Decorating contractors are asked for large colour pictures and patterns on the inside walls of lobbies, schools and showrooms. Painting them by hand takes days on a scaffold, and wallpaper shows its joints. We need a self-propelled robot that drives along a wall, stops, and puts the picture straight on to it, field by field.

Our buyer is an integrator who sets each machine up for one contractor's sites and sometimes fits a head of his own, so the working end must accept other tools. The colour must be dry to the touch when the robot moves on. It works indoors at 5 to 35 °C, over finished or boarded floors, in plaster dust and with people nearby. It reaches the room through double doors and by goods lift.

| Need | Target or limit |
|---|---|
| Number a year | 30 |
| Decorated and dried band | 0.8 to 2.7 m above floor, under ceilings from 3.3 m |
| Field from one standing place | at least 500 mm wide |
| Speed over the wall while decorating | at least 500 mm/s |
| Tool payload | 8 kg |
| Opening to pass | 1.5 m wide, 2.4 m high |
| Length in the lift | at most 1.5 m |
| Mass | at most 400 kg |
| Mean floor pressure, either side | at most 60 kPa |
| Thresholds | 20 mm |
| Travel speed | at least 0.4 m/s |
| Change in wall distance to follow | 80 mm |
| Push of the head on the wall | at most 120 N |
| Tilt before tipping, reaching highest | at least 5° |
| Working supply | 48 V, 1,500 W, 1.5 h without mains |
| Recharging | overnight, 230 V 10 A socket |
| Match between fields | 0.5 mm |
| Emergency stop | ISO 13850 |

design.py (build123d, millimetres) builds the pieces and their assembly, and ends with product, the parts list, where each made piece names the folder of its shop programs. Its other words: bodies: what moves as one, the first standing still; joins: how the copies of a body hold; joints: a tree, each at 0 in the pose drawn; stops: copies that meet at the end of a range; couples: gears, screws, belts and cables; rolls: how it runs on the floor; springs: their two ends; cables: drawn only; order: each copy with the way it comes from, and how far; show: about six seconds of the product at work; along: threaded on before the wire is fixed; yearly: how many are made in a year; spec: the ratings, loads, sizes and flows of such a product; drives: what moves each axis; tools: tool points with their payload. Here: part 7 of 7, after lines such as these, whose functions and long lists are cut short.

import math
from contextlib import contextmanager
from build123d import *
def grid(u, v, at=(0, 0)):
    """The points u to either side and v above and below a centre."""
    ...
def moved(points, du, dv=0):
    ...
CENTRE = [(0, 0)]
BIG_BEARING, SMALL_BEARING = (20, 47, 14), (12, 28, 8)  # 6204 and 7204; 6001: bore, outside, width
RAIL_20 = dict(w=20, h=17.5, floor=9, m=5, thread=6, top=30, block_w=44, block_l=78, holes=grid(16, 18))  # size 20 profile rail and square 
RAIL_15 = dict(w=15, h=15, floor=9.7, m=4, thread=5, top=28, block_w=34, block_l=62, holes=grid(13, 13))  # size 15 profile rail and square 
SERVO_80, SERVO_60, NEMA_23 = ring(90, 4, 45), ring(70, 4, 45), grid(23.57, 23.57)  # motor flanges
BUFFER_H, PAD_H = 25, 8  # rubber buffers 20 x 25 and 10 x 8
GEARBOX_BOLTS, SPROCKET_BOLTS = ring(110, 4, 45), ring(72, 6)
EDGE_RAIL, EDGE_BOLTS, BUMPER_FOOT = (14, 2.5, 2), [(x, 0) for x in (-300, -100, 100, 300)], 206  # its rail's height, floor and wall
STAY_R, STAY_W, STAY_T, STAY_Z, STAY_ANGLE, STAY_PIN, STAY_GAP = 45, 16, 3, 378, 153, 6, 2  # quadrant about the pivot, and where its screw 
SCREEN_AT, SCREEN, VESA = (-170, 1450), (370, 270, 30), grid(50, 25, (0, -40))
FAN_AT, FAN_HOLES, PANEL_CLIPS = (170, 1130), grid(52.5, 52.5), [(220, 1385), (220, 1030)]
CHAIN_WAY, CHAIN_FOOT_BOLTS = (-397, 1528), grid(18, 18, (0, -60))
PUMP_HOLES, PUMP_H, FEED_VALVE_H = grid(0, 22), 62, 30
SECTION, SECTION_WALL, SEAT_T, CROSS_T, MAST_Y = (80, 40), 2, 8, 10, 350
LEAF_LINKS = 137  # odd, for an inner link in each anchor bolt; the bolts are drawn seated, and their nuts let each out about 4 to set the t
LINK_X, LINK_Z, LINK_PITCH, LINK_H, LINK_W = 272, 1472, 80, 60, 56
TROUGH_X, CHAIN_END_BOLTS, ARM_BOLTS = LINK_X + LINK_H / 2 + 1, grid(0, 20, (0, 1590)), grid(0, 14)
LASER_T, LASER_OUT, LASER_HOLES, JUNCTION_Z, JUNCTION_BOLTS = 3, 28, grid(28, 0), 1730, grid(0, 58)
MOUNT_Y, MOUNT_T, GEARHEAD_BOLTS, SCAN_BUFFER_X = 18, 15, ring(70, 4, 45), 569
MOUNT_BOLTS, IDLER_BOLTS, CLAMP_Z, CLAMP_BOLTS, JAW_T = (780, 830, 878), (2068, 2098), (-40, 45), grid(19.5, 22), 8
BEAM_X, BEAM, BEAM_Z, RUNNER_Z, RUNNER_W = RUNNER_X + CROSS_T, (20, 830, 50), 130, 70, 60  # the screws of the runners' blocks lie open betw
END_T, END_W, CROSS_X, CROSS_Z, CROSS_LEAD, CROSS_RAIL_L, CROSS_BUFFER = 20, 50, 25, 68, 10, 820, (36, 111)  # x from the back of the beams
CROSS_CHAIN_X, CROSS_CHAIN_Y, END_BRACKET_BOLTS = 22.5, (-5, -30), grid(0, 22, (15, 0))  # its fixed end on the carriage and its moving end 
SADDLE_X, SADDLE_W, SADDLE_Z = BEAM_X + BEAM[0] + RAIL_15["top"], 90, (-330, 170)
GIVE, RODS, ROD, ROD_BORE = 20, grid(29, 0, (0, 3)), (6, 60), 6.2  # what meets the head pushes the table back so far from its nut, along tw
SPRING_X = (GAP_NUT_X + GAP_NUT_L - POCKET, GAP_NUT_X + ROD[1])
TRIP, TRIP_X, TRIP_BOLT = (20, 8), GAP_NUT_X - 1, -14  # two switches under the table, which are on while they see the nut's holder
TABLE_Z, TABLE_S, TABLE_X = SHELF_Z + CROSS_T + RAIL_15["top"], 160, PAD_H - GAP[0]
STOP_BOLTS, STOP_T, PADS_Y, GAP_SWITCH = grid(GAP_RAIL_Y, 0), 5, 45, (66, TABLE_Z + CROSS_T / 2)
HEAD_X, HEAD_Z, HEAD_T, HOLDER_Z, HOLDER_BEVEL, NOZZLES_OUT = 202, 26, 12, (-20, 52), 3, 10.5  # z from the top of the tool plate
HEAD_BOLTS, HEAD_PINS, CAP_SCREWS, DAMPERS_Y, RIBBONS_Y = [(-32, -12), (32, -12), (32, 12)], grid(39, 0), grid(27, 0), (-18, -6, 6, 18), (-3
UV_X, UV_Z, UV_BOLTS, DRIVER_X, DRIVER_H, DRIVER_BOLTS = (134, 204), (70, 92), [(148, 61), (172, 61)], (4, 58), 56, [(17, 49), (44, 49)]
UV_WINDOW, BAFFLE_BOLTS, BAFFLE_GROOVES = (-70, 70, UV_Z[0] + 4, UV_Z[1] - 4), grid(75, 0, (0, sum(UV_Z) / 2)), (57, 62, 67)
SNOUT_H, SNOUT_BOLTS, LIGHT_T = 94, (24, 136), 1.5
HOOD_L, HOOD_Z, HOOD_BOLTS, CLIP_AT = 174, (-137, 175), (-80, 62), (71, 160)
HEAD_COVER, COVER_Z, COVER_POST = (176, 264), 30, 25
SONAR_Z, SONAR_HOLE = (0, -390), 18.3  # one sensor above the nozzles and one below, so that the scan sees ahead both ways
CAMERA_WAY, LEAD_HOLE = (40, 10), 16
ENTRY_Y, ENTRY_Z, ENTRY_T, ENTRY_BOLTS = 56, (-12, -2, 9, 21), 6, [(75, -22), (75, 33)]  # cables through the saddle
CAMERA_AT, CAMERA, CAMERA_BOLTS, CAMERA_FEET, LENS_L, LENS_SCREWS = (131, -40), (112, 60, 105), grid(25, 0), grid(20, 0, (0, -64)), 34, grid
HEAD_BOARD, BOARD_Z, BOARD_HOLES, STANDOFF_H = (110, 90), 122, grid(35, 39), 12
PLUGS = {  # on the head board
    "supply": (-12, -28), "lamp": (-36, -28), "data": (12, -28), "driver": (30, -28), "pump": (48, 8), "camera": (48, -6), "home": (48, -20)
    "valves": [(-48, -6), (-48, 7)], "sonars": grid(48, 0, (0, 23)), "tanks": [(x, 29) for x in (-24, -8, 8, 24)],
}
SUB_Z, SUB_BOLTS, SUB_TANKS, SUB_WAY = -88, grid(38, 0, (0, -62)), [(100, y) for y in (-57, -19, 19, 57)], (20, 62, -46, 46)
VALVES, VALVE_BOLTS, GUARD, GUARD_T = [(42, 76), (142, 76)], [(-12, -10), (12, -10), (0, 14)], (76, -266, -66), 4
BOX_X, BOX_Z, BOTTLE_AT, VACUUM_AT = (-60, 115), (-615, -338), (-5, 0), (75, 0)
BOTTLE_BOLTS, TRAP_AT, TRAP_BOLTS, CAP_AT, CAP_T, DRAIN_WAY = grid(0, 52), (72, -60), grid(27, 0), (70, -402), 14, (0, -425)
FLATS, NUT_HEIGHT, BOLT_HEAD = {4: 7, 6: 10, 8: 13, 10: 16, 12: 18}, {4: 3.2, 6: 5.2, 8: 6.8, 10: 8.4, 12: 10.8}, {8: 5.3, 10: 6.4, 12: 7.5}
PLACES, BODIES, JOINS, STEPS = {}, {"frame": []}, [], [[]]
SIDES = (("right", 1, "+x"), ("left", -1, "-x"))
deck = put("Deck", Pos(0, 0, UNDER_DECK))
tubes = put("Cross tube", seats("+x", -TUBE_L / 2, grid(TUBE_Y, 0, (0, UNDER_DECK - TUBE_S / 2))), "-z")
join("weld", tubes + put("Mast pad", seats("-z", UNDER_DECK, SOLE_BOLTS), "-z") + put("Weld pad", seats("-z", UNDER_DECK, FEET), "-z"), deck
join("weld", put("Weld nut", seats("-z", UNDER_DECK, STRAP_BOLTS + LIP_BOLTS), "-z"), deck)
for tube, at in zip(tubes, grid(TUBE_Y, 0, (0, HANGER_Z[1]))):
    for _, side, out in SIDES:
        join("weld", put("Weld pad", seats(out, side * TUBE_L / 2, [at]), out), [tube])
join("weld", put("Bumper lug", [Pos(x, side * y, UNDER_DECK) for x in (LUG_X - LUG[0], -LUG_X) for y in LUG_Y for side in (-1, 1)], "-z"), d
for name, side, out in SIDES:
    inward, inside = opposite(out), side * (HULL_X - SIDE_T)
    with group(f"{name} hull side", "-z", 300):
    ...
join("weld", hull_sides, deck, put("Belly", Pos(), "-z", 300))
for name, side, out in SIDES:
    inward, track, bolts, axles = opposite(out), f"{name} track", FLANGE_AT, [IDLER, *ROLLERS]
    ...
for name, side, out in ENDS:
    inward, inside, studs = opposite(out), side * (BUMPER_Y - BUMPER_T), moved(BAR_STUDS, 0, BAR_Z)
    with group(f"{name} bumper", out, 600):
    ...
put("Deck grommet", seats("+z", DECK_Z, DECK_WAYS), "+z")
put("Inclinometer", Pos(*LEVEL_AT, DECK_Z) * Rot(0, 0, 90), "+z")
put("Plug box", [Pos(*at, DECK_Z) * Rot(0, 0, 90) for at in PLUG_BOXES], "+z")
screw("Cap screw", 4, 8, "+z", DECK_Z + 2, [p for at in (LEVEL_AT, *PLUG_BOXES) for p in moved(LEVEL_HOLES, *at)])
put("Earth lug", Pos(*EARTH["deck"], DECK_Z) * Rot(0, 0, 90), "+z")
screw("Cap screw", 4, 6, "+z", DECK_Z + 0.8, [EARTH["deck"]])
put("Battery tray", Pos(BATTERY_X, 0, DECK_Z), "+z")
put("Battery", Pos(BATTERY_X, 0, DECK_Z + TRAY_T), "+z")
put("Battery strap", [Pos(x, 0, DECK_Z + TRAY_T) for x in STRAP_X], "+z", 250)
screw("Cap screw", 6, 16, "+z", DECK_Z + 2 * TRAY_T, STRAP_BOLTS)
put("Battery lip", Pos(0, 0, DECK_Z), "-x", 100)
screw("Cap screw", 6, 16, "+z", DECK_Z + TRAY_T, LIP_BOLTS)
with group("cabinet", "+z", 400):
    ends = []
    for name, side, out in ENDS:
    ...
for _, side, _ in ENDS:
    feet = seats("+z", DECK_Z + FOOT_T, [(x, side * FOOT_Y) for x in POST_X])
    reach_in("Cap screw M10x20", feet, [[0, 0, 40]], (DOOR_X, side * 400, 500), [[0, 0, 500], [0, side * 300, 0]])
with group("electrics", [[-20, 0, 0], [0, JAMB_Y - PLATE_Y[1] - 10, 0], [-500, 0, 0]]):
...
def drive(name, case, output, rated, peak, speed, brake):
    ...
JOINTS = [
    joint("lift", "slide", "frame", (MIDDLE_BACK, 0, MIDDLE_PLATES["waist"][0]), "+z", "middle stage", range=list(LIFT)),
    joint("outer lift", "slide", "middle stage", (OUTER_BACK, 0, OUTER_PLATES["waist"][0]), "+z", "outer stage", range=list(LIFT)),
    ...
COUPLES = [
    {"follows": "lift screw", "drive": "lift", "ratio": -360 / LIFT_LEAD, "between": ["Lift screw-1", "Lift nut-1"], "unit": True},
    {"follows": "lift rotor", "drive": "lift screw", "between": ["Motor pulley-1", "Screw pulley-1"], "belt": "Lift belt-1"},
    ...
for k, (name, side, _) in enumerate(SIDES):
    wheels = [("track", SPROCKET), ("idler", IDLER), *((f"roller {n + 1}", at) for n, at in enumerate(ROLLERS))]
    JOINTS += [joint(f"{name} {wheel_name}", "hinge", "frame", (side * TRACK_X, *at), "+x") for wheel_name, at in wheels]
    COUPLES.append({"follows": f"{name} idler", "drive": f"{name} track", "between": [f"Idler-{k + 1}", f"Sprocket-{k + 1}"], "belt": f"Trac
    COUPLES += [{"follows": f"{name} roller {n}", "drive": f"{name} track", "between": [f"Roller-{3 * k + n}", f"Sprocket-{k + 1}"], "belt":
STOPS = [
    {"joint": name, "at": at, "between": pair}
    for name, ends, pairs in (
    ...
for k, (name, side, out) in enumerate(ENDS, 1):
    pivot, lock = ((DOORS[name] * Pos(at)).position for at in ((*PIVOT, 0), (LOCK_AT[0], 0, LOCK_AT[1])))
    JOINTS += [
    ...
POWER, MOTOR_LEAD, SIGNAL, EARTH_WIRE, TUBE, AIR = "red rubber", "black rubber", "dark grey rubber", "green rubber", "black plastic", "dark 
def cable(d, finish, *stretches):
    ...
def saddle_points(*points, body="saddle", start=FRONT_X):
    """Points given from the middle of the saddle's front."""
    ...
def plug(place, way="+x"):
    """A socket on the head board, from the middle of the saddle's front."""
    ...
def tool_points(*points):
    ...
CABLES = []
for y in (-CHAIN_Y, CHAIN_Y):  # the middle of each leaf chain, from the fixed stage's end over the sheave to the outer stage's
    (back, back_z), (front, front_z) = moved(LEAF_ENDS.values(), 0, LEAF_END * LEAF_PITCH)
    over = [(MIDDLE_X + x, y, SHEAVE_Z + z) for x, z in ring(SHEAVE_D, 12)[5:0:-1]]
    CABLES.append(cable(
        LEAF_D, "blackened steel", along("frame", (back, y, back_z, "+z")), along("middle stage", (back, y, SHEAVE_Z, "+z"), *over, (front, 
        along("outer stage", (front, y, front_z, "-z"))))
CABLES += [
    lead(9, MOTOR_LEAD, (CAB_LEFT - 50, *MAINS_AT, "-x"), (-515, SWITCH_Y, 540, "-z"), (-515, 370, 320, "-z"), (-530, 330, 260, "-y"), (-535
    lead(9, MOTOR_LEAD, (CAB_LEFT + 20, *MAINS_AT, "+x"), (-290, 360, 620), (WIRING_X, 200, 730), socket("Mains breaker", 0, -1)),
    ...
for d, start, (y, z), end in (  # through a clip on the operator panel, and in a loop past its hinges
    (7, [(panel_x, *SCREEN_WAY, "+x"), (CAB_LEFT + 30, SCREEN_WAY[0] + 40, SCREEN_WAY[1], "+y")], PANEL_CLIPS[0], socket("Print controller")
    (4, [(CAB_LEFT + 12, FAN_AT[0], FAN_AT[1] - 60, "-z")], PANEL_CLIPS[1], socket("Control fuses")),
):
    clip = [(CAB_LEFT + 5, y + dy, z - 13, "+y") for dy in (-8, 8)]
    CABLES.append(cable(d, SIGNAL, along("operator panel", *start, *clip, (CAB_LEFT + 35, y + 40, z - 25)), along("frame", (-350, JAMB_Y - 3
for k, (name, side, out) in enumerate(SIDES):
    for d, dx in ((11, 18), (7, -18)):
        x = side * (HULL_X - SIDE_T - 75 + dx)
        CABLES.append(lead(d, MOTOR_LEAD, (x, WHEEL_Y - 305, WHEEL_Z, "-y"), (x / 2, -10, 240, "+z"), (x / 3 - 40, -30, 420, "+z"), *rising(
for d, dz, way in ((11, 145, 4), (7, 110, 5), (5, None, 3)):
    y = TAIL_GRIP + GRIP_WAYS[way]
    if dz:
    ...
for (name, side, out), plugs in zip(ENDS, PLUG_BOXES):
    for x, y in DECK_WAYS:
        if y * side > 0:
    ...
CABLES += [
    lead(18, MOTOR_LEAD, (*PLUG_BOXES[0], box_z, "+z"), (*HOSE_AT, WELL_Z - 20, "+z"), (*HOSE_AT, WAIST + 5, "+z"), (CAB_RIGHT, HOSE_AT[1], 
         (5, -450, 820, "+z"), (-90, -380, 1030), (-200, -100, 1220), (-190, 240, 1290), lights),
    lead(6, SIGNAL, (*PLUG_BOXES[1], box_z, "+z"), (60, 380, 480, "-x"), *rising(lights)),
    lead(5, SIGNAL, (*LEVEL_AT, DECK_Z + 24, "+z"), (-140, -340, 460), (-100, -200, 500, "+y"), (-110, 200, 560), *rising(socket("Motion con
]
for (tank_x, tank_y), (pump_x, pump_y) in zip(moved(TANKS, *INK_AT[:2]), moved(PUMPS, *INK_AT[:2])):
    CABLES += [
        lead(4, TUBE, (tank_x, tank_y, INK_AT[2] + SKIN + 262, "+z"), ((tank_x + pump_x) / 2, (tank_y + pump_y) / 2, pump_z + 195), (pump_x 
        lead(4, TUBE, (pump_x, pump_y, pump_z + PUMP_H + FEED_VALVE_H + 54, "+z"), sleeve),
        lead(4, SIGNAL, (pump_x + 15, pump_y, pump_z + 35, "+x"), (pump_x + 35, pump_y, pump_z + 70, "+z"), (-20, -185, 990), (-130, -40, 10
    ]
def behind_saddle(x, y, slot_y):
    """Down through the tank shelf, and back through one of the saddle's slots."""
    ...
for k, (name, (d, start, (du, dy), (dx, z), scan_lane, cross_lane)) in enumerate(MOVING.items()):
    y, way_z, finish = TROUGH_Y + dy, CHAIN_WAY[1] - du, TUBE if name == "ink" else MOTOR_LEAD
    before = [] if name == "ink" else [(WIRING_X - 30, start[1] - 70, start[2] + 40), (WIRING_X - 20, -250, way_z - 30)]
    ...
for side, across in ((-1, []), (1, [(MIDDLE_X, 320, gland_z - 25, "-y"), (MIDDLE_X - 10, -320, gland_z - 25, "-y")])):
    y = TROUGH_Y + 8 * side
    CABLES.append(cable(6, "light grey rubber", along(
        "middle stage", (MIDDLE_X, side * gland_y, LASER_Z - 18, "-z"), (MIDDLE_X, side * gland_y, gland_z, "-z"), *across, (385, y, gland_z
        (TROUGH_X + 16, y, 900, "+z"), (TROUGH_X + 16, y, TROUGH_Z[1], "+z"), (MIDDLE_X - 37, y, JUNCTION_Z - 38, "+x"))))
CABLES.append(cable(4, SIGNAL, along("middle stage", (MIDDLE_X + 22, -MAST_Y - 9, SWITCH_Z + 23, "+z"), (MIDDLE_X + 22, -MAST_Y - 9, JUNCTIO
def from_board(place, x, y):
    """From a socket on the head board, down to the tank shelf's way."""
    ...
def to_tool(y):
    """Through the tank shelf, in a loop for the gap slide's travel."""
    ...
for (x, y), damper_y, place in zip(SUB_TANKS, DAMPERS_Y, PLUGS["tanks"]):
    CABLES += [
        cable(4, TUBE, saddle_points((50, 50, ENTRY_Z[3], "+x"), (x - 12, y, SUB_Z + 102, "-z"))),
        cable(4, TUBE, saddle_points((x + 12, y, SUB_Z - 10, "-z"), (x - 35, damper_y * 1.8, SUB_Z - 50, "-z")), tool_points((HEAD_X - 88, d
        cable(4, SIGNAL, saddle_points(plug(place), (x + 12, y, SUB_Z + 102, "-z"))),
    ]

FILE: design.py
ribbon_z, driver_x, lamp_z, camera_y, clip_z = HEAD_Z + 10, sum(DRIVER_X) / 2, sum(UV_Z) / 2, -SADDLE_W - LIGHT_T, CLIP_AT[1] - 13
sonar_backs, trip_z = (HOOD_L + COVER_POST + LIGHT_T - CROSS_T - 40, BOX_X[1] - 40), -2 * CROSS_T - TRIP[1] / 2
CABLES += [
    *(cable(1, "white plastic", tool_points((DRIVER_X[1] + 4, y, ribbon_z, "+x"), (115, y, ribbon_z - 8, "+x"), (HEAD_X - 34, y, ribbon_z, "+x"))) for y in RIBBONS_Y),  # a ribbon for each pair of channels
    cable(6, POWER, saddle_points(*from_board(PLUGS["driver"], 52, 12), *to_tool(12)), tool_points((driver_x, 12, DRIVER_H, "-z"))),
    cable(3, "orange rubber", saddle_points((ENTRY_T + 2, ENTRY_Y, ENTRY_Z[1], "+x"), (48, 40, -25), *to_tool(24)), tool_points((driver_x, 24, DRIVER_H, "-z"))),  # the fibre
    cable(5, POWER, saddle_points((ENTRY_T + 2, ENTRY_Y, ENTRY_Z[2], "+x"), (42, 0, -10), *to_tool(-27)), tool_points((60, -27, SNOUT_H + 8, "+x"), (UV_X[0], -27, lamp_z, "+x"))),  # the lamp's cores
    cable(3, SIGNAL, saddle_points(*from_board(PLUGS["lamp"], 52, -21), *to_tool(-21)), tool_points((60, -21, SNOUT_H + 8, "+x"), (UV_X[0], -21, lamp_z, "+x"))),
    *(cable(3, SIGNAL, saddle_points((ENTRY_T + 2, ENTRY_Y, ENTRY_Z[1], "+x"), (40, 20 + k, -20), *to_tool(k)),
            tool_points((-4, y, 20, "-z"), (-4, y, trip_z + 10, "-z"), (TRIP_X - TRIP[0] - TABLE_X, y, trip_z, "+x"))) for (y, _), k in zip(RODS, (-12, 2))),
    cable(4, SIGNAL, saddle_points(plug(PLUGS["camera"]), (55, -20, 50), (CAMERA_WAY[0] - CROSS_T, 8 - SADDLE_W, CAMERA_WAY[1], "-y"), (CAMERA_WAY[0] - CROSS_T, camera_y - 6, CAMERA_WAY[1], "-y"),
                                   (CAMERA_WAY[0], camera_y - 30, CAMERA_AT[1] + 26, "-z"))),
    *(cable(4, SIGNAL, saddle_points(plug(place), *via, (x + 8, -35, z + 25), (x - CROSS_T, 34 - SADDLE_W, z + 2, "-y")))
      for (x, z), place, via in zip(VALVES, PLUGS["valves"], ([], [(CLIP_AT[0] - CROSS_T + dx, 5 - SADDLE_W, clip_z, "+x") for dx in (-8, 8)]))),
    cable(4, SIGNAL, saddle_points(plug(PLUGS["sonars"][1]), (120, 30, 110), (135, 0, 50, "-z"), (sonar_backs[0], 0, SONAR_Z[0], "+x"))),  # long enough to plug with the cover off
    cable(3, SIGNAL, saddle_points(*from_board(PLUGS["home"], 44, 40), *behind_saddle(44, 40, 50), (-52, 60, -230, "-z"), (PAD_H - 41.5, *GAP_SWITCH, "+x"))),
]

# ---------------------------------------------------------------- air: the sub-tanks stand above the nozzles, and 2.5 kPa of vacuum keeps the ink in
# sub-tanks -> shut-off valve, closed without power -> purge valve, on suction without power -> trap bottle -> pump; its pressure side -> purge valve
# For a purge and for parking the cap is screwed over the nozzles, and drains into the waste bottle.
(purge_x, valve_z), (shut_x, _), valve_y = *moved(VALVES, -CROSS_T), 6 - SADDLE_W
bottle_z, trap_z, ports_z = floor + 220, floor + 100, floor + 62


def to_box(k):
    """One of the four lines from the head housing to the waste box."""
    y = -37 - 5.5 * k
    return *behind_saddle(28 + 7 * k, -40, y), (-28, y, -200, "-z"), (-28, y, BOX_Z[1] + 3, "-z")


CABLES += [
    *(cable(4, AIR, saddle_points((x, y, SUB_Z + 102, "+z"), (shut_x - 12, (y + valve_y) / 2, 38), (shut_x, valve_y, valve_z - 16, "+z"))) for x, y in SUB_TANKS),  # their tees are left out
    cable(4, AIR, saddle_points((shut_x - 18, valve_y, valve_z, "-x"), (purge_x + 18, valve_y, valve_z, "-x"))),
    cable(4, AIR, saddle_points((purge_x, valve_y, valve_z - 16, "-z"), *to_box(0), (30, -58, -410), (TRAP_AT[0] - 9, TRAP_AT[1], trap_z, "-z"))),
    cable(4, AIR, saddle_points((TRAP_AT[0] + 9, TRAP_AT[1], trap_z, "+z"), (72, -30, trap_z + 35, "+y"), (VACUUM_AT[0] - 12, 0, ports_z, "-z"))),
    cable(4, AIR, saddle_points((purge_x, valve_y, valve_z + 20, "+z"), (50, -72, valve_z + 42), (66, -60, 60, "-z"), *to_box(1), (45, -48, -400), (VACUUM_AT[0] + 12, 0, ports_z, "-z"))),
    cable(4, SIGNAL, saddle_points(*from_board(PLUGS["pump"], 42, -40), *to_box(2), (45, -20, -365), (60, 40, -420), (VACUUM_AT[0], 45, ports_z, "-z"), (VACUUM_AT[0], 15, ports_z - 28, "-y"))),
    cable(4, SIGNAL, saddle_points(*from_board(PLUGS["sonars"][0], 49, -40), *to_box(3), (25, -30, -375), (sonar_backs[1], 0, SONAR_Z[1], "+x"))),
    cable(6, TUBE, saddle_points((CAP_AT[0], box_y + CAP_T / 2, CAP_AT[1] - 33, "-z"), (CAP_AT[0], box_y + 10, -560, "-z"), (35, box_y + 12, -595, "-x"), (DRAIN_WAY[0], box_y + 24, -470, "+z"),
                                 (DRAIN_WAY[0], box_y + 4, DRAIN_WAY[1], "-y"), (DRAIN_WAY[0], box_y - 8, DRAIN_WAY[1], "-y"), (2, 30, bottle_z + 28, "-y"), (BOTTLE_AT[0] + 9, 0, bottle_z, "-z"))),
]

product = {
    "name": "Mobile wall-decorating robot",
    "yearly": 30,
    "pieces": {
        **{name: {"folder": name.lower().replace(" ", "_"), "material": material, "finish": finish} for (material, finish), names in MADE.items() for name in names.split(", ")},

        **{name: {"bought": name.replace(kind, standard), "finish": finish} for name in PLACES for kind, (standard, finish) in STANDARDS.items() if name.startswith(kind)},
        "Weld nut": bought("weld nut DIN 929 M6", 3, "steel", MILD, thread(6, 0, 5, False)),
        "Weld nut M10": bought("weld nut DIN 929 M10", 10, "steel", MILD, thread(10, 0, 8, False)),
        "Weld nut M12": bought("weld nut DIN 929 M12", 14, "steel", MILD, thread(12, 0, 10, False)),
        "Washer M10": {"bought": "ISO7089 M10"},
        "Washer M8": {"bought": "ISO7089 M8"},
        "Nut M8": {"bought": "ISO4032 M8"},
        "Flange housing": bought("flange bearing UCFL206 with lip seals", 700, "dark grey paint", "cast iron"),
        "Flange ring": bought("flange bearing UCFL206 with lip seals", 190, "steel", STEEL),
        "Washer M12": {"bought": "ISO7089 M12"},
        "Nut M12": {"bought": "ISO4032 M12"},
        "Key": bought("parallel key DIN 6885 A 8 x 7 x 45", 19, "steel", "steel C45"),
        "Track motor": bought("servo motor 48 V 750 W with brake and 17-bit encoder, on a right-angle planetary gearbox 50:1", 8200, "black paint", None, taps("+z", 8, GEARBOX_BOLTS, 0, 14)),
        "Track motor output": bought("servo motor 48 V 750 W with brake and 17-bit encoder, on a right-angle planetary gearbox 50:1", 380, "steel", STEEL),
        "Inner ring 6204": {"bought": "BEARING 6204"},
        "Outer ring 6204": {"bought": "BEARING 6204"},
        "Track": bought("rubber track 160 x 56 x 40, steel-corded", 7200, "black rubber", "rubber"),
        "Long stud": bought("weld stud ISO 13918 M4 x 30, aluminium", 1, "aluminium", ALU_SHEET, thread(4, 1, 30)),
        "Lamp": bought("round LED lamp 24 V 6 W, 85 mm", 130, "#dfe4e6 plastic", None, thread(60, 0, -28, pitch=1.5)),
        "Lamp nut": bought("ring nut M60 x 1.5", 12, "black plastic", "PA6", thread(60, 0, 8, False, 1.5)),
        "Safety edge": bought("pressure-sensitive safety edge 35 x 85, 55 mm overtravel, 680 long, on its aluminium rail, with 8.2 kilohm end resistor", 700, "black rubber", "rubber"),
        "Edge rail": bought("pressure-sensitive safety edge 35 x 85, 55 mm overtravel, 680 long, on its aluminium rail, with 8.2 kilohm end resistor", 260, "black paint", ALU, taps("+y", 5, EDGE_BOLTS, 0, 11)),
        "Board spacer": bought("nylon spacer 8 x 4.3 x 18", 0.7, "white plastic", "PA6"),
        "Nut M4": {"bought": "ISO4032 M4"},
        "Washer nut": bought("nut M4 with captive washer 12", 1.6, "zinc steel", MILD, thread(4, 0, 1 + NUT_HEIGHT[4], False)),
        "Deck grommet": bought("rubber grommet 20 for 4 mm plate", 2, "black rubber", "rubber"),
        "Inclinometer": bought("two-axis inclinometer 24 V, CAN", 70, "black plastic"),
        "Plug box": bought("distributor box 24 V 4 A with four keyed sockets", 55, "black plastic"),
        "Earth lug": bought("earth ring terminal M4 for 2.5 mm2, toothed", 2, "nickel", "brass C360"),
        "Battery": bought("lithium iron phosphate battery 48 V 60 Ah with protection board, thermistor and 150 A fuse", 30000, "dark blue plastic"),
        "Clinch nut": {"bought": "CLINCH M4"},
        "Short stud": bought("weld stud ISO 13918 M4 x 8, aluminium", 0.3, "aluminium", ALU_SHEET, thread(4, 1, 8)),
        "Stop button": bought("emergency stop button 22 mm, two break contacts", 55, "red plastic", None, thread(22, 0, -14, pitch=1)),
        "Panel nut": bought("panel nut M22 x 1", 2, "black plastic", "PA6", thread(22, 0, 5, False, 1)),
        "Grommet": bought("rubber grommet 54", 5, "black rubber", "rubber"),
        "Chain foot": bought("end bracket with cord grip and threaded inserts, for cable chain 44 x 50", 110, "black plastic", "PA6-GF30", taps("-x", 5, CHAIN_FOOT_BOLTS, 0, 12)),
        "Small grommet": bought("rubber grommet 30", 2.5, "black rubber", "rubber"),
        "Servo driver": bought("servo driver 48 V, 20 A rated, 60 A peak, with brake output, safe torque off and safely limited speed", 700, "dark grey plastic"),
        "Stepper driver": bought("closed-loop stepper driver 48 V 4 A", 280, "black plastic"),
        "Motion controller": bought("six-axis motion controller 24 V with 16 inputs and 16 outputs", 550, "light grey plastic"),
        "Safety relay": bought("configurable two-channel safety relay 24 V, twenty inputs, two of them for safety edges, with override, monitored reset and on-delay, four contacts of 6 A", 330, "yellow plastic"),
        "Contactor": bought("DC contactor 48 V 150 A, coil 24 V", 420, "black plastic"),
        "Precharge resistor": bought("precharge resistor 10 ohm 50 W in an aluminium case, with thermal fuse", 40, "aluminium"),
        "Fuse holder": bought("fuse holder with one 125 A and one 20 A fuse", 140, "black plastic"),
        "Charge fuse": bought("fuse holder with one 20 A fuse, 80 V", 40, "black plastic"),
        "Control fuses": bought("fuse box 24 V with seven blade fuses, 1 to 5 A", 90, "black plastic"),
        "Converter": bought("DC converter 48 V to 24 V 20 A", 700, "aluminium"),
        "Terminal block": bought("fused distribution block 80 V 150 A with five 30 A fuses, one 5 A fuse and a minus bar", 300, "grey plastic"),
        "Mains breaker": bought("residual-current circuit breaker with overcurrent trip, 230 V 10 A 30 mA", 200, "light grey plastic"),
        "Charger": bought("battery charger 230 V to 58 V 15 A", 2300, "aluminium"),
        "Print controller": bought("print controller 24 V with fibre link, RS-485 and encoder input", 700, "light grey plastic"),
        "Pump": bought("diaphragm pump 24 V 3 W with check valves", 70, "white plastic", None, thread(8, PUMP_H, PUMP_H - 10, False)),
        "Feed valve": bought("spring-loaded check valve for UV ink, opens at 20 kPa, FFKM seat", 5, "black plastic", "PP", thread(8, 0, -8) + thread(8, FEED_VALVE_H, FEED_VALVE_H - 10, False)),
        "Ink filter": bought("ink filter capsule 5 micron", 18, "black plastic", "PP", thread(8, 0, -8)),
        "Tapping screw": {"bought": "TAPPING 4.2x13"},
        "Ink tank": bought("ink tank 2 litres with dip tube and vented cap, opaque, filled", 2200, "black plastic", "HDPE"),
        "Mast rail": bought("linear guide size 20, rail and flange blocks", 2950, "steel", STEEL),
        "Scan rail": bought("linear guide size 20, rail and square blocks", 3010, "steel", STEEL),
        "Lift screw": bought("ball screw 25 x 10 with flange nut, ends machined", 3210, "steel", STEEL, thread(20, 2 * BIG_BEARING[2], 2 * BIG_BEARING[2] + 12, pitch=1)),
        "Lift nut": bought("ball screw 25 x 10 with flange nut, ends machined", 580, "steel", STEEL),
        "Buffer": bought("rubber buffer 20 x 25 with an M6 stud", 16, "black rubber", None, thread(6, 0, -10)),
        "Inner ring 7204": bought("angular-contact ball bearing 7204 B, paired", 36, "steel", STEEL),
        "Outer ring 7204": bought("angular-contact ball bearing 7204 B, paired", 75, "steel", STEEL),
        "Large lock nut": bought("self-locking bearing nut M20 x 1", 35, "blackened steel", "steel C45", thread(20, 0, 10, False, 1)),
        "Lift brake": bought("spring-applied brake 24 V 11 W, 4 N m, with keyed hub", 750, "dark grey paint"),
        "Lift brake hub": bought("spring-applied brake 24 V 11 W, 4 N m, with keyed hub", 90, "steel", STEEL),
        "Anchor bolt": bought(f"leaf chain AL422, 16.7 kN, {LEAF_LINKS} pitches, with two anchor bolts M8", 45, "blackened steel", "steel C45", thread(8, 0, -50)),
        "Leaf chain": bought(f"leaf chain AL422, 16.7 kN, {LEAF_LINKS} pitches, with two anchor bolts M8", 150, "blackened steel", "steel C45"),
        "Lift servo": bought("servo motor 48 V 750 W with brake and absolute encoder", 3100, "black paint"),
        "Lift servo shaft": bought("servo motor 48 V 750 W with brake and absolute encoder", 210, "steel", STEEL),
        "Nut M6": {"bought": "ISO4032 M6"},
        "Screw pulley": bought("timing pulley HTD 48-5M-15, keyed", 210, "aluminium", ALU, taps("+x", 4, CENTRE, -7.5, 28)),
        "Motor pulley": bought("timing pulley HTD 24-5M-15, keyed", 36, "aluminium", ALU, taps("+x", 4, CENTRE, -9.5, 8)),
        "Lift belt": bought("timing belt HTD 450-5M-15", 22, "black rubber", "rubber"),
        "Guard post": bought("spacer 8 x 4.3 x 36", 3.5, "aluminium", ALU),
        "Cord grip": bought("split cord grip for six cables", 50, "black plastic", "PA6"),
        "Slot nut": bought("slot nut M5 for an 8 mm slot", 10, "zinc steel", MILD, thread(5, 0, -5, False)),
        "Mast block": bought("linear guide size 20, rail and flange blocks", 400, "blackened steel", STEEL),
        "Scan block": bought("linear guide size 20, rail and square blocks", 320, "blackened steel", STEEL, taps("+x", 5, RAIL_20["holes"], RAIL_20["top"], RAIL_20["thread"])),
        "Cable chain": bought("cable chain 44 x 50, twelve links of 80, with end bracket", 1100, "black plastic", "PA6-GF30", taps("+x", 5, moved(CHAIN_END_BOLTS, 0, -LINK_Z - LINK_PITCH), LINK_H / 2 + 1, 8) + taps("-y", 5, grid(17, 0, (0, 8)), -LINK_W / 2, 6)),
        "Chain pin": bought("cable chain 44 x 50, twelve links of 80, with end bracket", 4, "#d2b53c plastic", "acetal (POM)"),
        "Arm spacer": bought("spacer 12 x 5.3 x 10", 2.5, "aluminium", ALU),
        "Laser sensor": bought("safety laser scanner 24 V 4 W, 270 degrees, with warning and protective fields and distance output", 400, "#cfd6d4 paint", None, taps("-z", 4, LASER_HOLES, 0, 9)),
        "Laser window": bought("safety laser scanner 24 V 4 W, 270 degrees, with warning and protective fields and distance output", 50, "black plastic"),
        "Gland": bought("cable gland M20", 40, "nickel", None, thread(20, 0, -9, pitch=1.5)),
        "Gland nut": bought("gland nut M20", 6, "nickel", "brass C360", thread(20, 0, 4, False, 1.5)),
        "Home switch": bought("inductive home switch 24 V, 8 mm range", 50, "#cfd6d4 paint"),
        "Cable bush": bought("ribbed nylon cable bush 22 x 40", 3.5, "black plastic", "PA6"),
        "Junction box": bought("junction box with plugs and ink bulkheads", 300, "black plastic"),
        "Scan motor": bought("servo motor 48 V 750 W with brake and absolute encoder, on a planetary gearbox 5:1", 5100, "black paint", None, taps("+z", 6, GEARHEAD_BOLTS, 0, 12)),
        "Scan motor output": bought("servo motor 48 V 750 W with brake and absolute encoder, on a planetary gearbox 5:1", 265, "steel", STEEL),
        "Scan pulley": bought("timing pulley HTD 30-5M-25, keyed", 100, "aluminium", ALU, taps("+x", 4, CENTRE, -10, 12)),
        "Idler hub": bought("idler pulley HTD 30-5M-25 with ball bearings", 60, "steel", STEEL),
        "Idler pulley": bought("idler pulley HTD 30-5M-25 with ball bearings", 100, "aluminium", ALU),
        "Nut M10": {"bought": "ISO4032 M10"},
        "Washer M6": {"bought": "ISO7089 M6"},
        "Scan chain": bought("energy chain 23 x 46, R75, 23 links of 40, with end brackets", 480, "black plastic", "PA6-GF30"),
        "Scan chain end": bought("energy chain 23 x 46, R75, 23 links of 40, with end brackets", 30, "black plastic", "PA6-GF30"),
        "Cross chain": bought("energy chain 19 x 30, R48, 16 links of 30, with end brackets", 190, "black plastic", "PA6-GF30"),
        "Cross chain end": bought("energy chain 19 x 30, R48, 16 links of 30, with end brackets", 35, "black plastic", "PA6-GF30", taps("+x", 4, END_BRACKET_BOLTS, 0, 8)),
        "Slide rail": bought("linear guide size 15, rail and square blocks", 1150, "steel", STEEL),
        "Scan belt": bought("timing belt HTD 5M-25, steel-corded, 2910 long", 290, "black rubber", "rubber"),
        "Belt jaw": bought("toothed clamp plate HTD 5M-25", 66, "aluminium", ALU, taps("+x", 5, CLAMP_BOLTS, 0, JAW_T)),
        "Cross screw": bought("ball screw 16 x 10 with flange nut, ends machined", 1330, "steel", STEEL, thread(12, BEAM[1] / 2 + END_T, BEAM[1] / 2 + END_T + 10, pitch=1)),
        "Cross nut": bought("ball screw 16 x 10 with flange nut, ends machined", 240, "steel", STEEL),
        "Slide block": bought("linear guide size 15, rail and square blocks", 180, "blackened steel", STEEL, taps("+x", 4, RAIL_15["holes"], RAIL_15["top"], RAIL_15["thread"])),
        "Entry grip": bought("split cable entry frame with grommets and cord grip, four ways", 20, "black plastic", "PA6"),
        "Pad": bought("rubber buffer 10 x 8 with an M4 stud", 2, "black rubber", None, thread(4, 0, -5)),
        "Gap switch": bought("inductive home switch M8 24 V, factor 1: 4 mm range on aluminium as on steel", 15, "nickel", None, thread(8, 0, -34, pitch=1)),
        "Switch nut": bought("sensor nut M8 x 1", 3, "nickel", "brass C360", thread(8, 0, 4, False, 1)),
        "Gap motor": bought("closed-loop stepper motor NEMA 23 0.55 N m with ball screw 12 x 4", 620, "black paint", None, taps("+z", 4, NEMA_23, 0, 8)),
        "Gap screw": bought("closed-loop stepper motor NEMA 23 0.55 N m with ball screw 12 x 4", 192, "steel", STEEL),
        "Gap nut": bought("closed-loop stepper motor NEMA 23 0.55 N m with ball screw 12 x 4", 105, "steel", STEEL),
        "Gap rail": bought("linear guide size 15, rail and square blocks", 240, "steel", STEEL),
        "Inner ring 6001": {"bought": "BEARING 6001"},
        "Outer ring 6001": {"bought": "BEARING 6001"},
        "Small lock nut": bought("self-locking bearing nut M12 x 1", 15, "blackened steel", "steel C45", thread(12, 0, 8, False, 1)),
        "Coupling": bought("jaw coupling 30, bores 10 and 14", 48, "aluminium", ALU, taps("+y", 4, [(0, -9)], 15, 10) + taps("+y", 4, [(0, 9)], 15, 8)),
        "Cross servo": bought("servo motor 48 V 200 W with absolute encoder", 900, "black paint"),
        "Cross servo shaft": bought("servo motor 48 V 200 W with absolute encoder", 105, "steel", STEEL),
        "Dowel": {"bought": "ISO2338 6x16"},
        "Diamond dowel": bought("dowel pin 6 m6 x 16, hardened and ground, with an undercut and a diamond head", 3, "steel", STEEL),
        "Small dowel": {"bought": "ISO2338 4x12"},
        "Round pin": bought("locating pin 6 g6, round, with collar and tapered tip", 3, "steel", STEEL),
        "Diamond pin": bought("locating pin 6 g6, diamond, with collar and tapered tip", 3, "steel", STEEL),
        "Print head": bought("piezo print head 42 V, four channels, 360 dpi, with a round and a diamond datum pin", 220, "dark grey plastic", None, taps("+x", 3, HEAD_BOLTS, 0, 7)),
        "Head driver": bought("head driver 24 V 30 W with 42 V booster, four waveform amplifiers and fibre input", 380, "aluminium", None, side_threads(DRIVER_BOLTS)),
        "Trip switch": bought("inductive switch 8 x 8 x 20, 24 V, 2 mm range, normally open", 8, "nickel", None, taps("+z", 3, [(TRIP_BOLT, 0)], 0, TRIP[1])),
        "Guide screw": bought("shoulder screw ISO 7379 6 x 60, M5", 17, "blackened steel", "alloy steel 42CrMo4", thread(5, -ROD[1], -ROD[1] - 9.5)),
        "Felt pad": bought("absorbent felt pad 154 x 17 x 6", 4, "light grey felt", "felt"),
        "Damper": bought("ink damper", 18, "white plastic", "PP"),
        "Sonar": bought("ultrasonic distance sensor M18 24 V, 20 to 250 mm", 45, "nickel", None, thread(18, 0, -36, pitch=1)),
        "Sonar nut": bought("sensor nut M18 x 1", 7, "nickel", "brass C360", thread(18, 0, 4, False, 1)),
        "Standoff": bought("spacer stud M3 x 12", 2.3, "brass", "brass C360", thread(3, 0, -6) + thread(3, STANDOFF_H, 2, False)),
        "Cover post": bought("spacer stud M4 x 25", 8, "brass", "brass C360", thread(4, 0, -6) + thread(4, COVER_POST, COVER_POST - 10, False)),
        "Sub tank": bought("heated sub-tank 100 ml 24 V 10 W with float switch and thermostat", 170, "black plastic", None, taps("-z", 4, [(-12, 0)], 0, 9)),
        "UV lamp": bought("UV LED curing lamp 24 V 60 W with driver, enable input, fans and thermostat, window 140 x 14", 420, "black paint", None, side_threads(UV_BOLTS) + taps("+x", 3, BAFFLE_BOLTS, UV_X[1], 8)),
        "Valve": bought("solenoid valve 24 V 2 W, three ports", 60, "black plastic", None, taps("-y", 4, VALVE_BOLTS, 0, 8)),
        "Head grommet": bought("rubber grommet 16", 1, "black rubber", "rubber"),
        "Camera": bought("registration camera 5 V with lens and Wi-Fi, in a vented housing", 470, "#dfe6ea paint", None, taps("+y", 4, CAMERA_BOLTS, 0, 9)),
        "Camera foot": bought("registration camera 5 V with lens and Wi-Fi, in a vented housing", 10, "black paint"),
        "Camera hood": bought("registration camera 5 V with lens and Wi-Fi, in a vented housing", 110, "black paint", None, taps("-y", 3, LENS_SCREWS, -CAMERA[1], 10)),
        "Camera grille": bought("registration camera 5 V with lens and Wi-Fi, in a vented housing", 2, "grey plastic"),
        "Cable clip": bought("nylon cable clip 8 for M4", 1, "black plastic", "PA6"),
        "Vacuum pump": bought("meniscus pump 24 V 3 W with vacuum regulator and relief valve", 90, "white plastic"),
        "Waste bottle": bought("waste ink bottle 1 litre with drain port, vent and a foot", 400, "white plastic", "HDPE", taps("-z", 4, BOTTLE_BOLTS, 0, 10)),
        "Trap bottle": bought("ink trap bottle 100 ml with two ports and a foot", 45, "white plastic", "HDPE", taps("-z", 4, TRAP_BOLTS, 0, 10)),
        "Head cap": bought("print head cap 42 x 38 with sealing lip and drain, opaque", 35, "black plastic", "PP"),
        "Thumb screw": bought("knurled thumb screw DIN 464 M4 x 20", 9, "steel", "stainless steel 304", thread(4, 0, -20)),
        "Pivot screw": bought("shoulder screw 5 x 2.5, M4", 2, "steel", "stainless steel 304", thread(4, -2.5, -8.5)),
        "Stay screw": bought("shoulder screw 6 x 5, M5", 4, "steel", "stainless steel 304", thread(5, -STAY_T - STAY_GAP, -STAY_T - STAY_GAP - 6)),
        "Stay washer": bought("rubber friction washer 16 x 6.2 x 2.4", 0.5, "black rubber", "rubber"),
        "Lock body": bought("quarter-turn cam lock 19 mm", 32, "dark grey paint", "zinc", thread(19, 0, -20, pitch=1)),
        "Lock barrel": bought("quarter-turn cam lock 19 mm", 32, "chrome", "zinc"),
        "Lock nut": bought("lock nut M19 x 1", 6, "zinc steel", MILD, thread(19, 0, 4, False, 1)),
        "Lock cam": bought("quarter-turn cam lock 19 mm", 30, "zinc steel", MILD),
        "Touch panel": bought("touch panel computer 15 inch 24 V 30 W", 2800, "black plastic", None, taps("-z", 4, [(u, -v) for u, v in VESA], 0, 9)),
        "Fan": bought("fan 120 mm 24 V 4 W", 160, "black plastic", "PA6", taps("-z", 4, FAN_HOLES, 0, 25)),
        "Hinge leaf": bought("friction hinge 64 x 60 for a lay-on door, 2 N m, with a stop at 90 degrees", 80, "black paint", "zinc"),
        "Hinge wing": bought("friction hinge 64 x 60 for a lay-on door, 2 N m, with a stop at 90 degrees", 65, "black paint", "zinc"),
        "Isolator": bought("battery isolator 48 V 150 A, four-bolt flange, two M8 studs under a cover", 260, "red plastic"),
        "Back-off key": bought("key switch 22 mm 24 V, three positions, spring return to the middle, two contacts each way", 70, "black plastic", None, thread(22, 0, -14, pitch=1)),
        "Reset button": bought("push button 22 mm 24 V, one make contact", 35, "blue plastic", None, thread(22, 0, -14, pitch=1)),
        "Mains inlet": bought("round mains inlet 230 V 16 A, and its plug with cord grip", 50, "black plastic", None, thread(22, 0, -14, pitch=1)),
    },
    "bodies": BODIES,
    "joins": JOINS,
    "joints": JOINTS,
    "stops": STOPS,
    "couples": COUPLES,
    "springs": [
        {"copy": f"Guard spring-{k}", **{end: [body, list((NUT * Pos(x, *at)).position)] for end, body, x in zip(("from", "to"), ("gap nut", "tool"), SPRING_X)}} for k, at in enumerate(RODS, 1)
    ],
    "drives": [
        *(drive(f"{name} track", f"Track motor-{k + 1}", f"Track motor output-{k + 1}", 105, 210, 290, True) for k, (name, _, _) in enumerate(SIDES)),  # 2.39 N m x 50 x 0.9
        drive("lift", "Lift servo-1", "Lift servo shaft-1", 2500, 2500, 50, True),  # 2.39 N m x 2 on a lead of 10; its driver allows no more, to spare the tail plate in an overrun
        drive("scan", "Scan motor-1", "Scan motor output-1", 470, 1400, 600, True),  # 2.39 N m x 5 on a pitch radius of 23.9
        drive("cross", "Cross servo-1", "Cross servo shaft-1", 360, 1080, 100, False),  # 0.64 N m on a lead of 10
        drive("gap", "Gap motor-1", "Gap screw-1", 400, 700, 30, False),  # 0.3 N m running, on a lead of 4
    ],

    "tools": [{"on": "Tool plate-1", "at": list((TOOL * Pos(HEAD_X + NOZZLES_OUT, 0, HEAD_Z)).position), "payload_kg": 8}],
    "rolls": {"along": [0, 1, 0], "wheels": [["right track", "Sprocket-1"], ["left track", "Sprocket-2"]]},
    "cables": CABLES,
    "order": STEPS[0],
    "show": [
        {"move": {"roll": 400}, "seconds": 1.2},
        {"move": {"gap": 50}, "seconds": 0.4},
        {"move": {"scan": -600}, "seconds": 1},
        {"move": {"cross": 280}, "seconds": 0.6},
        {"move": {"scan": 380}, "seconds": 1.2},
        {"move": {"lift": 600, "cross": 560}, "seconds": 1.6},
        {"move": {"scan": -300}, "seconds": 1},
    ],
    "spec": {"grams": 300000, "volts": 48, "watts": 1500, "size": [1340, None, 2150]},
}
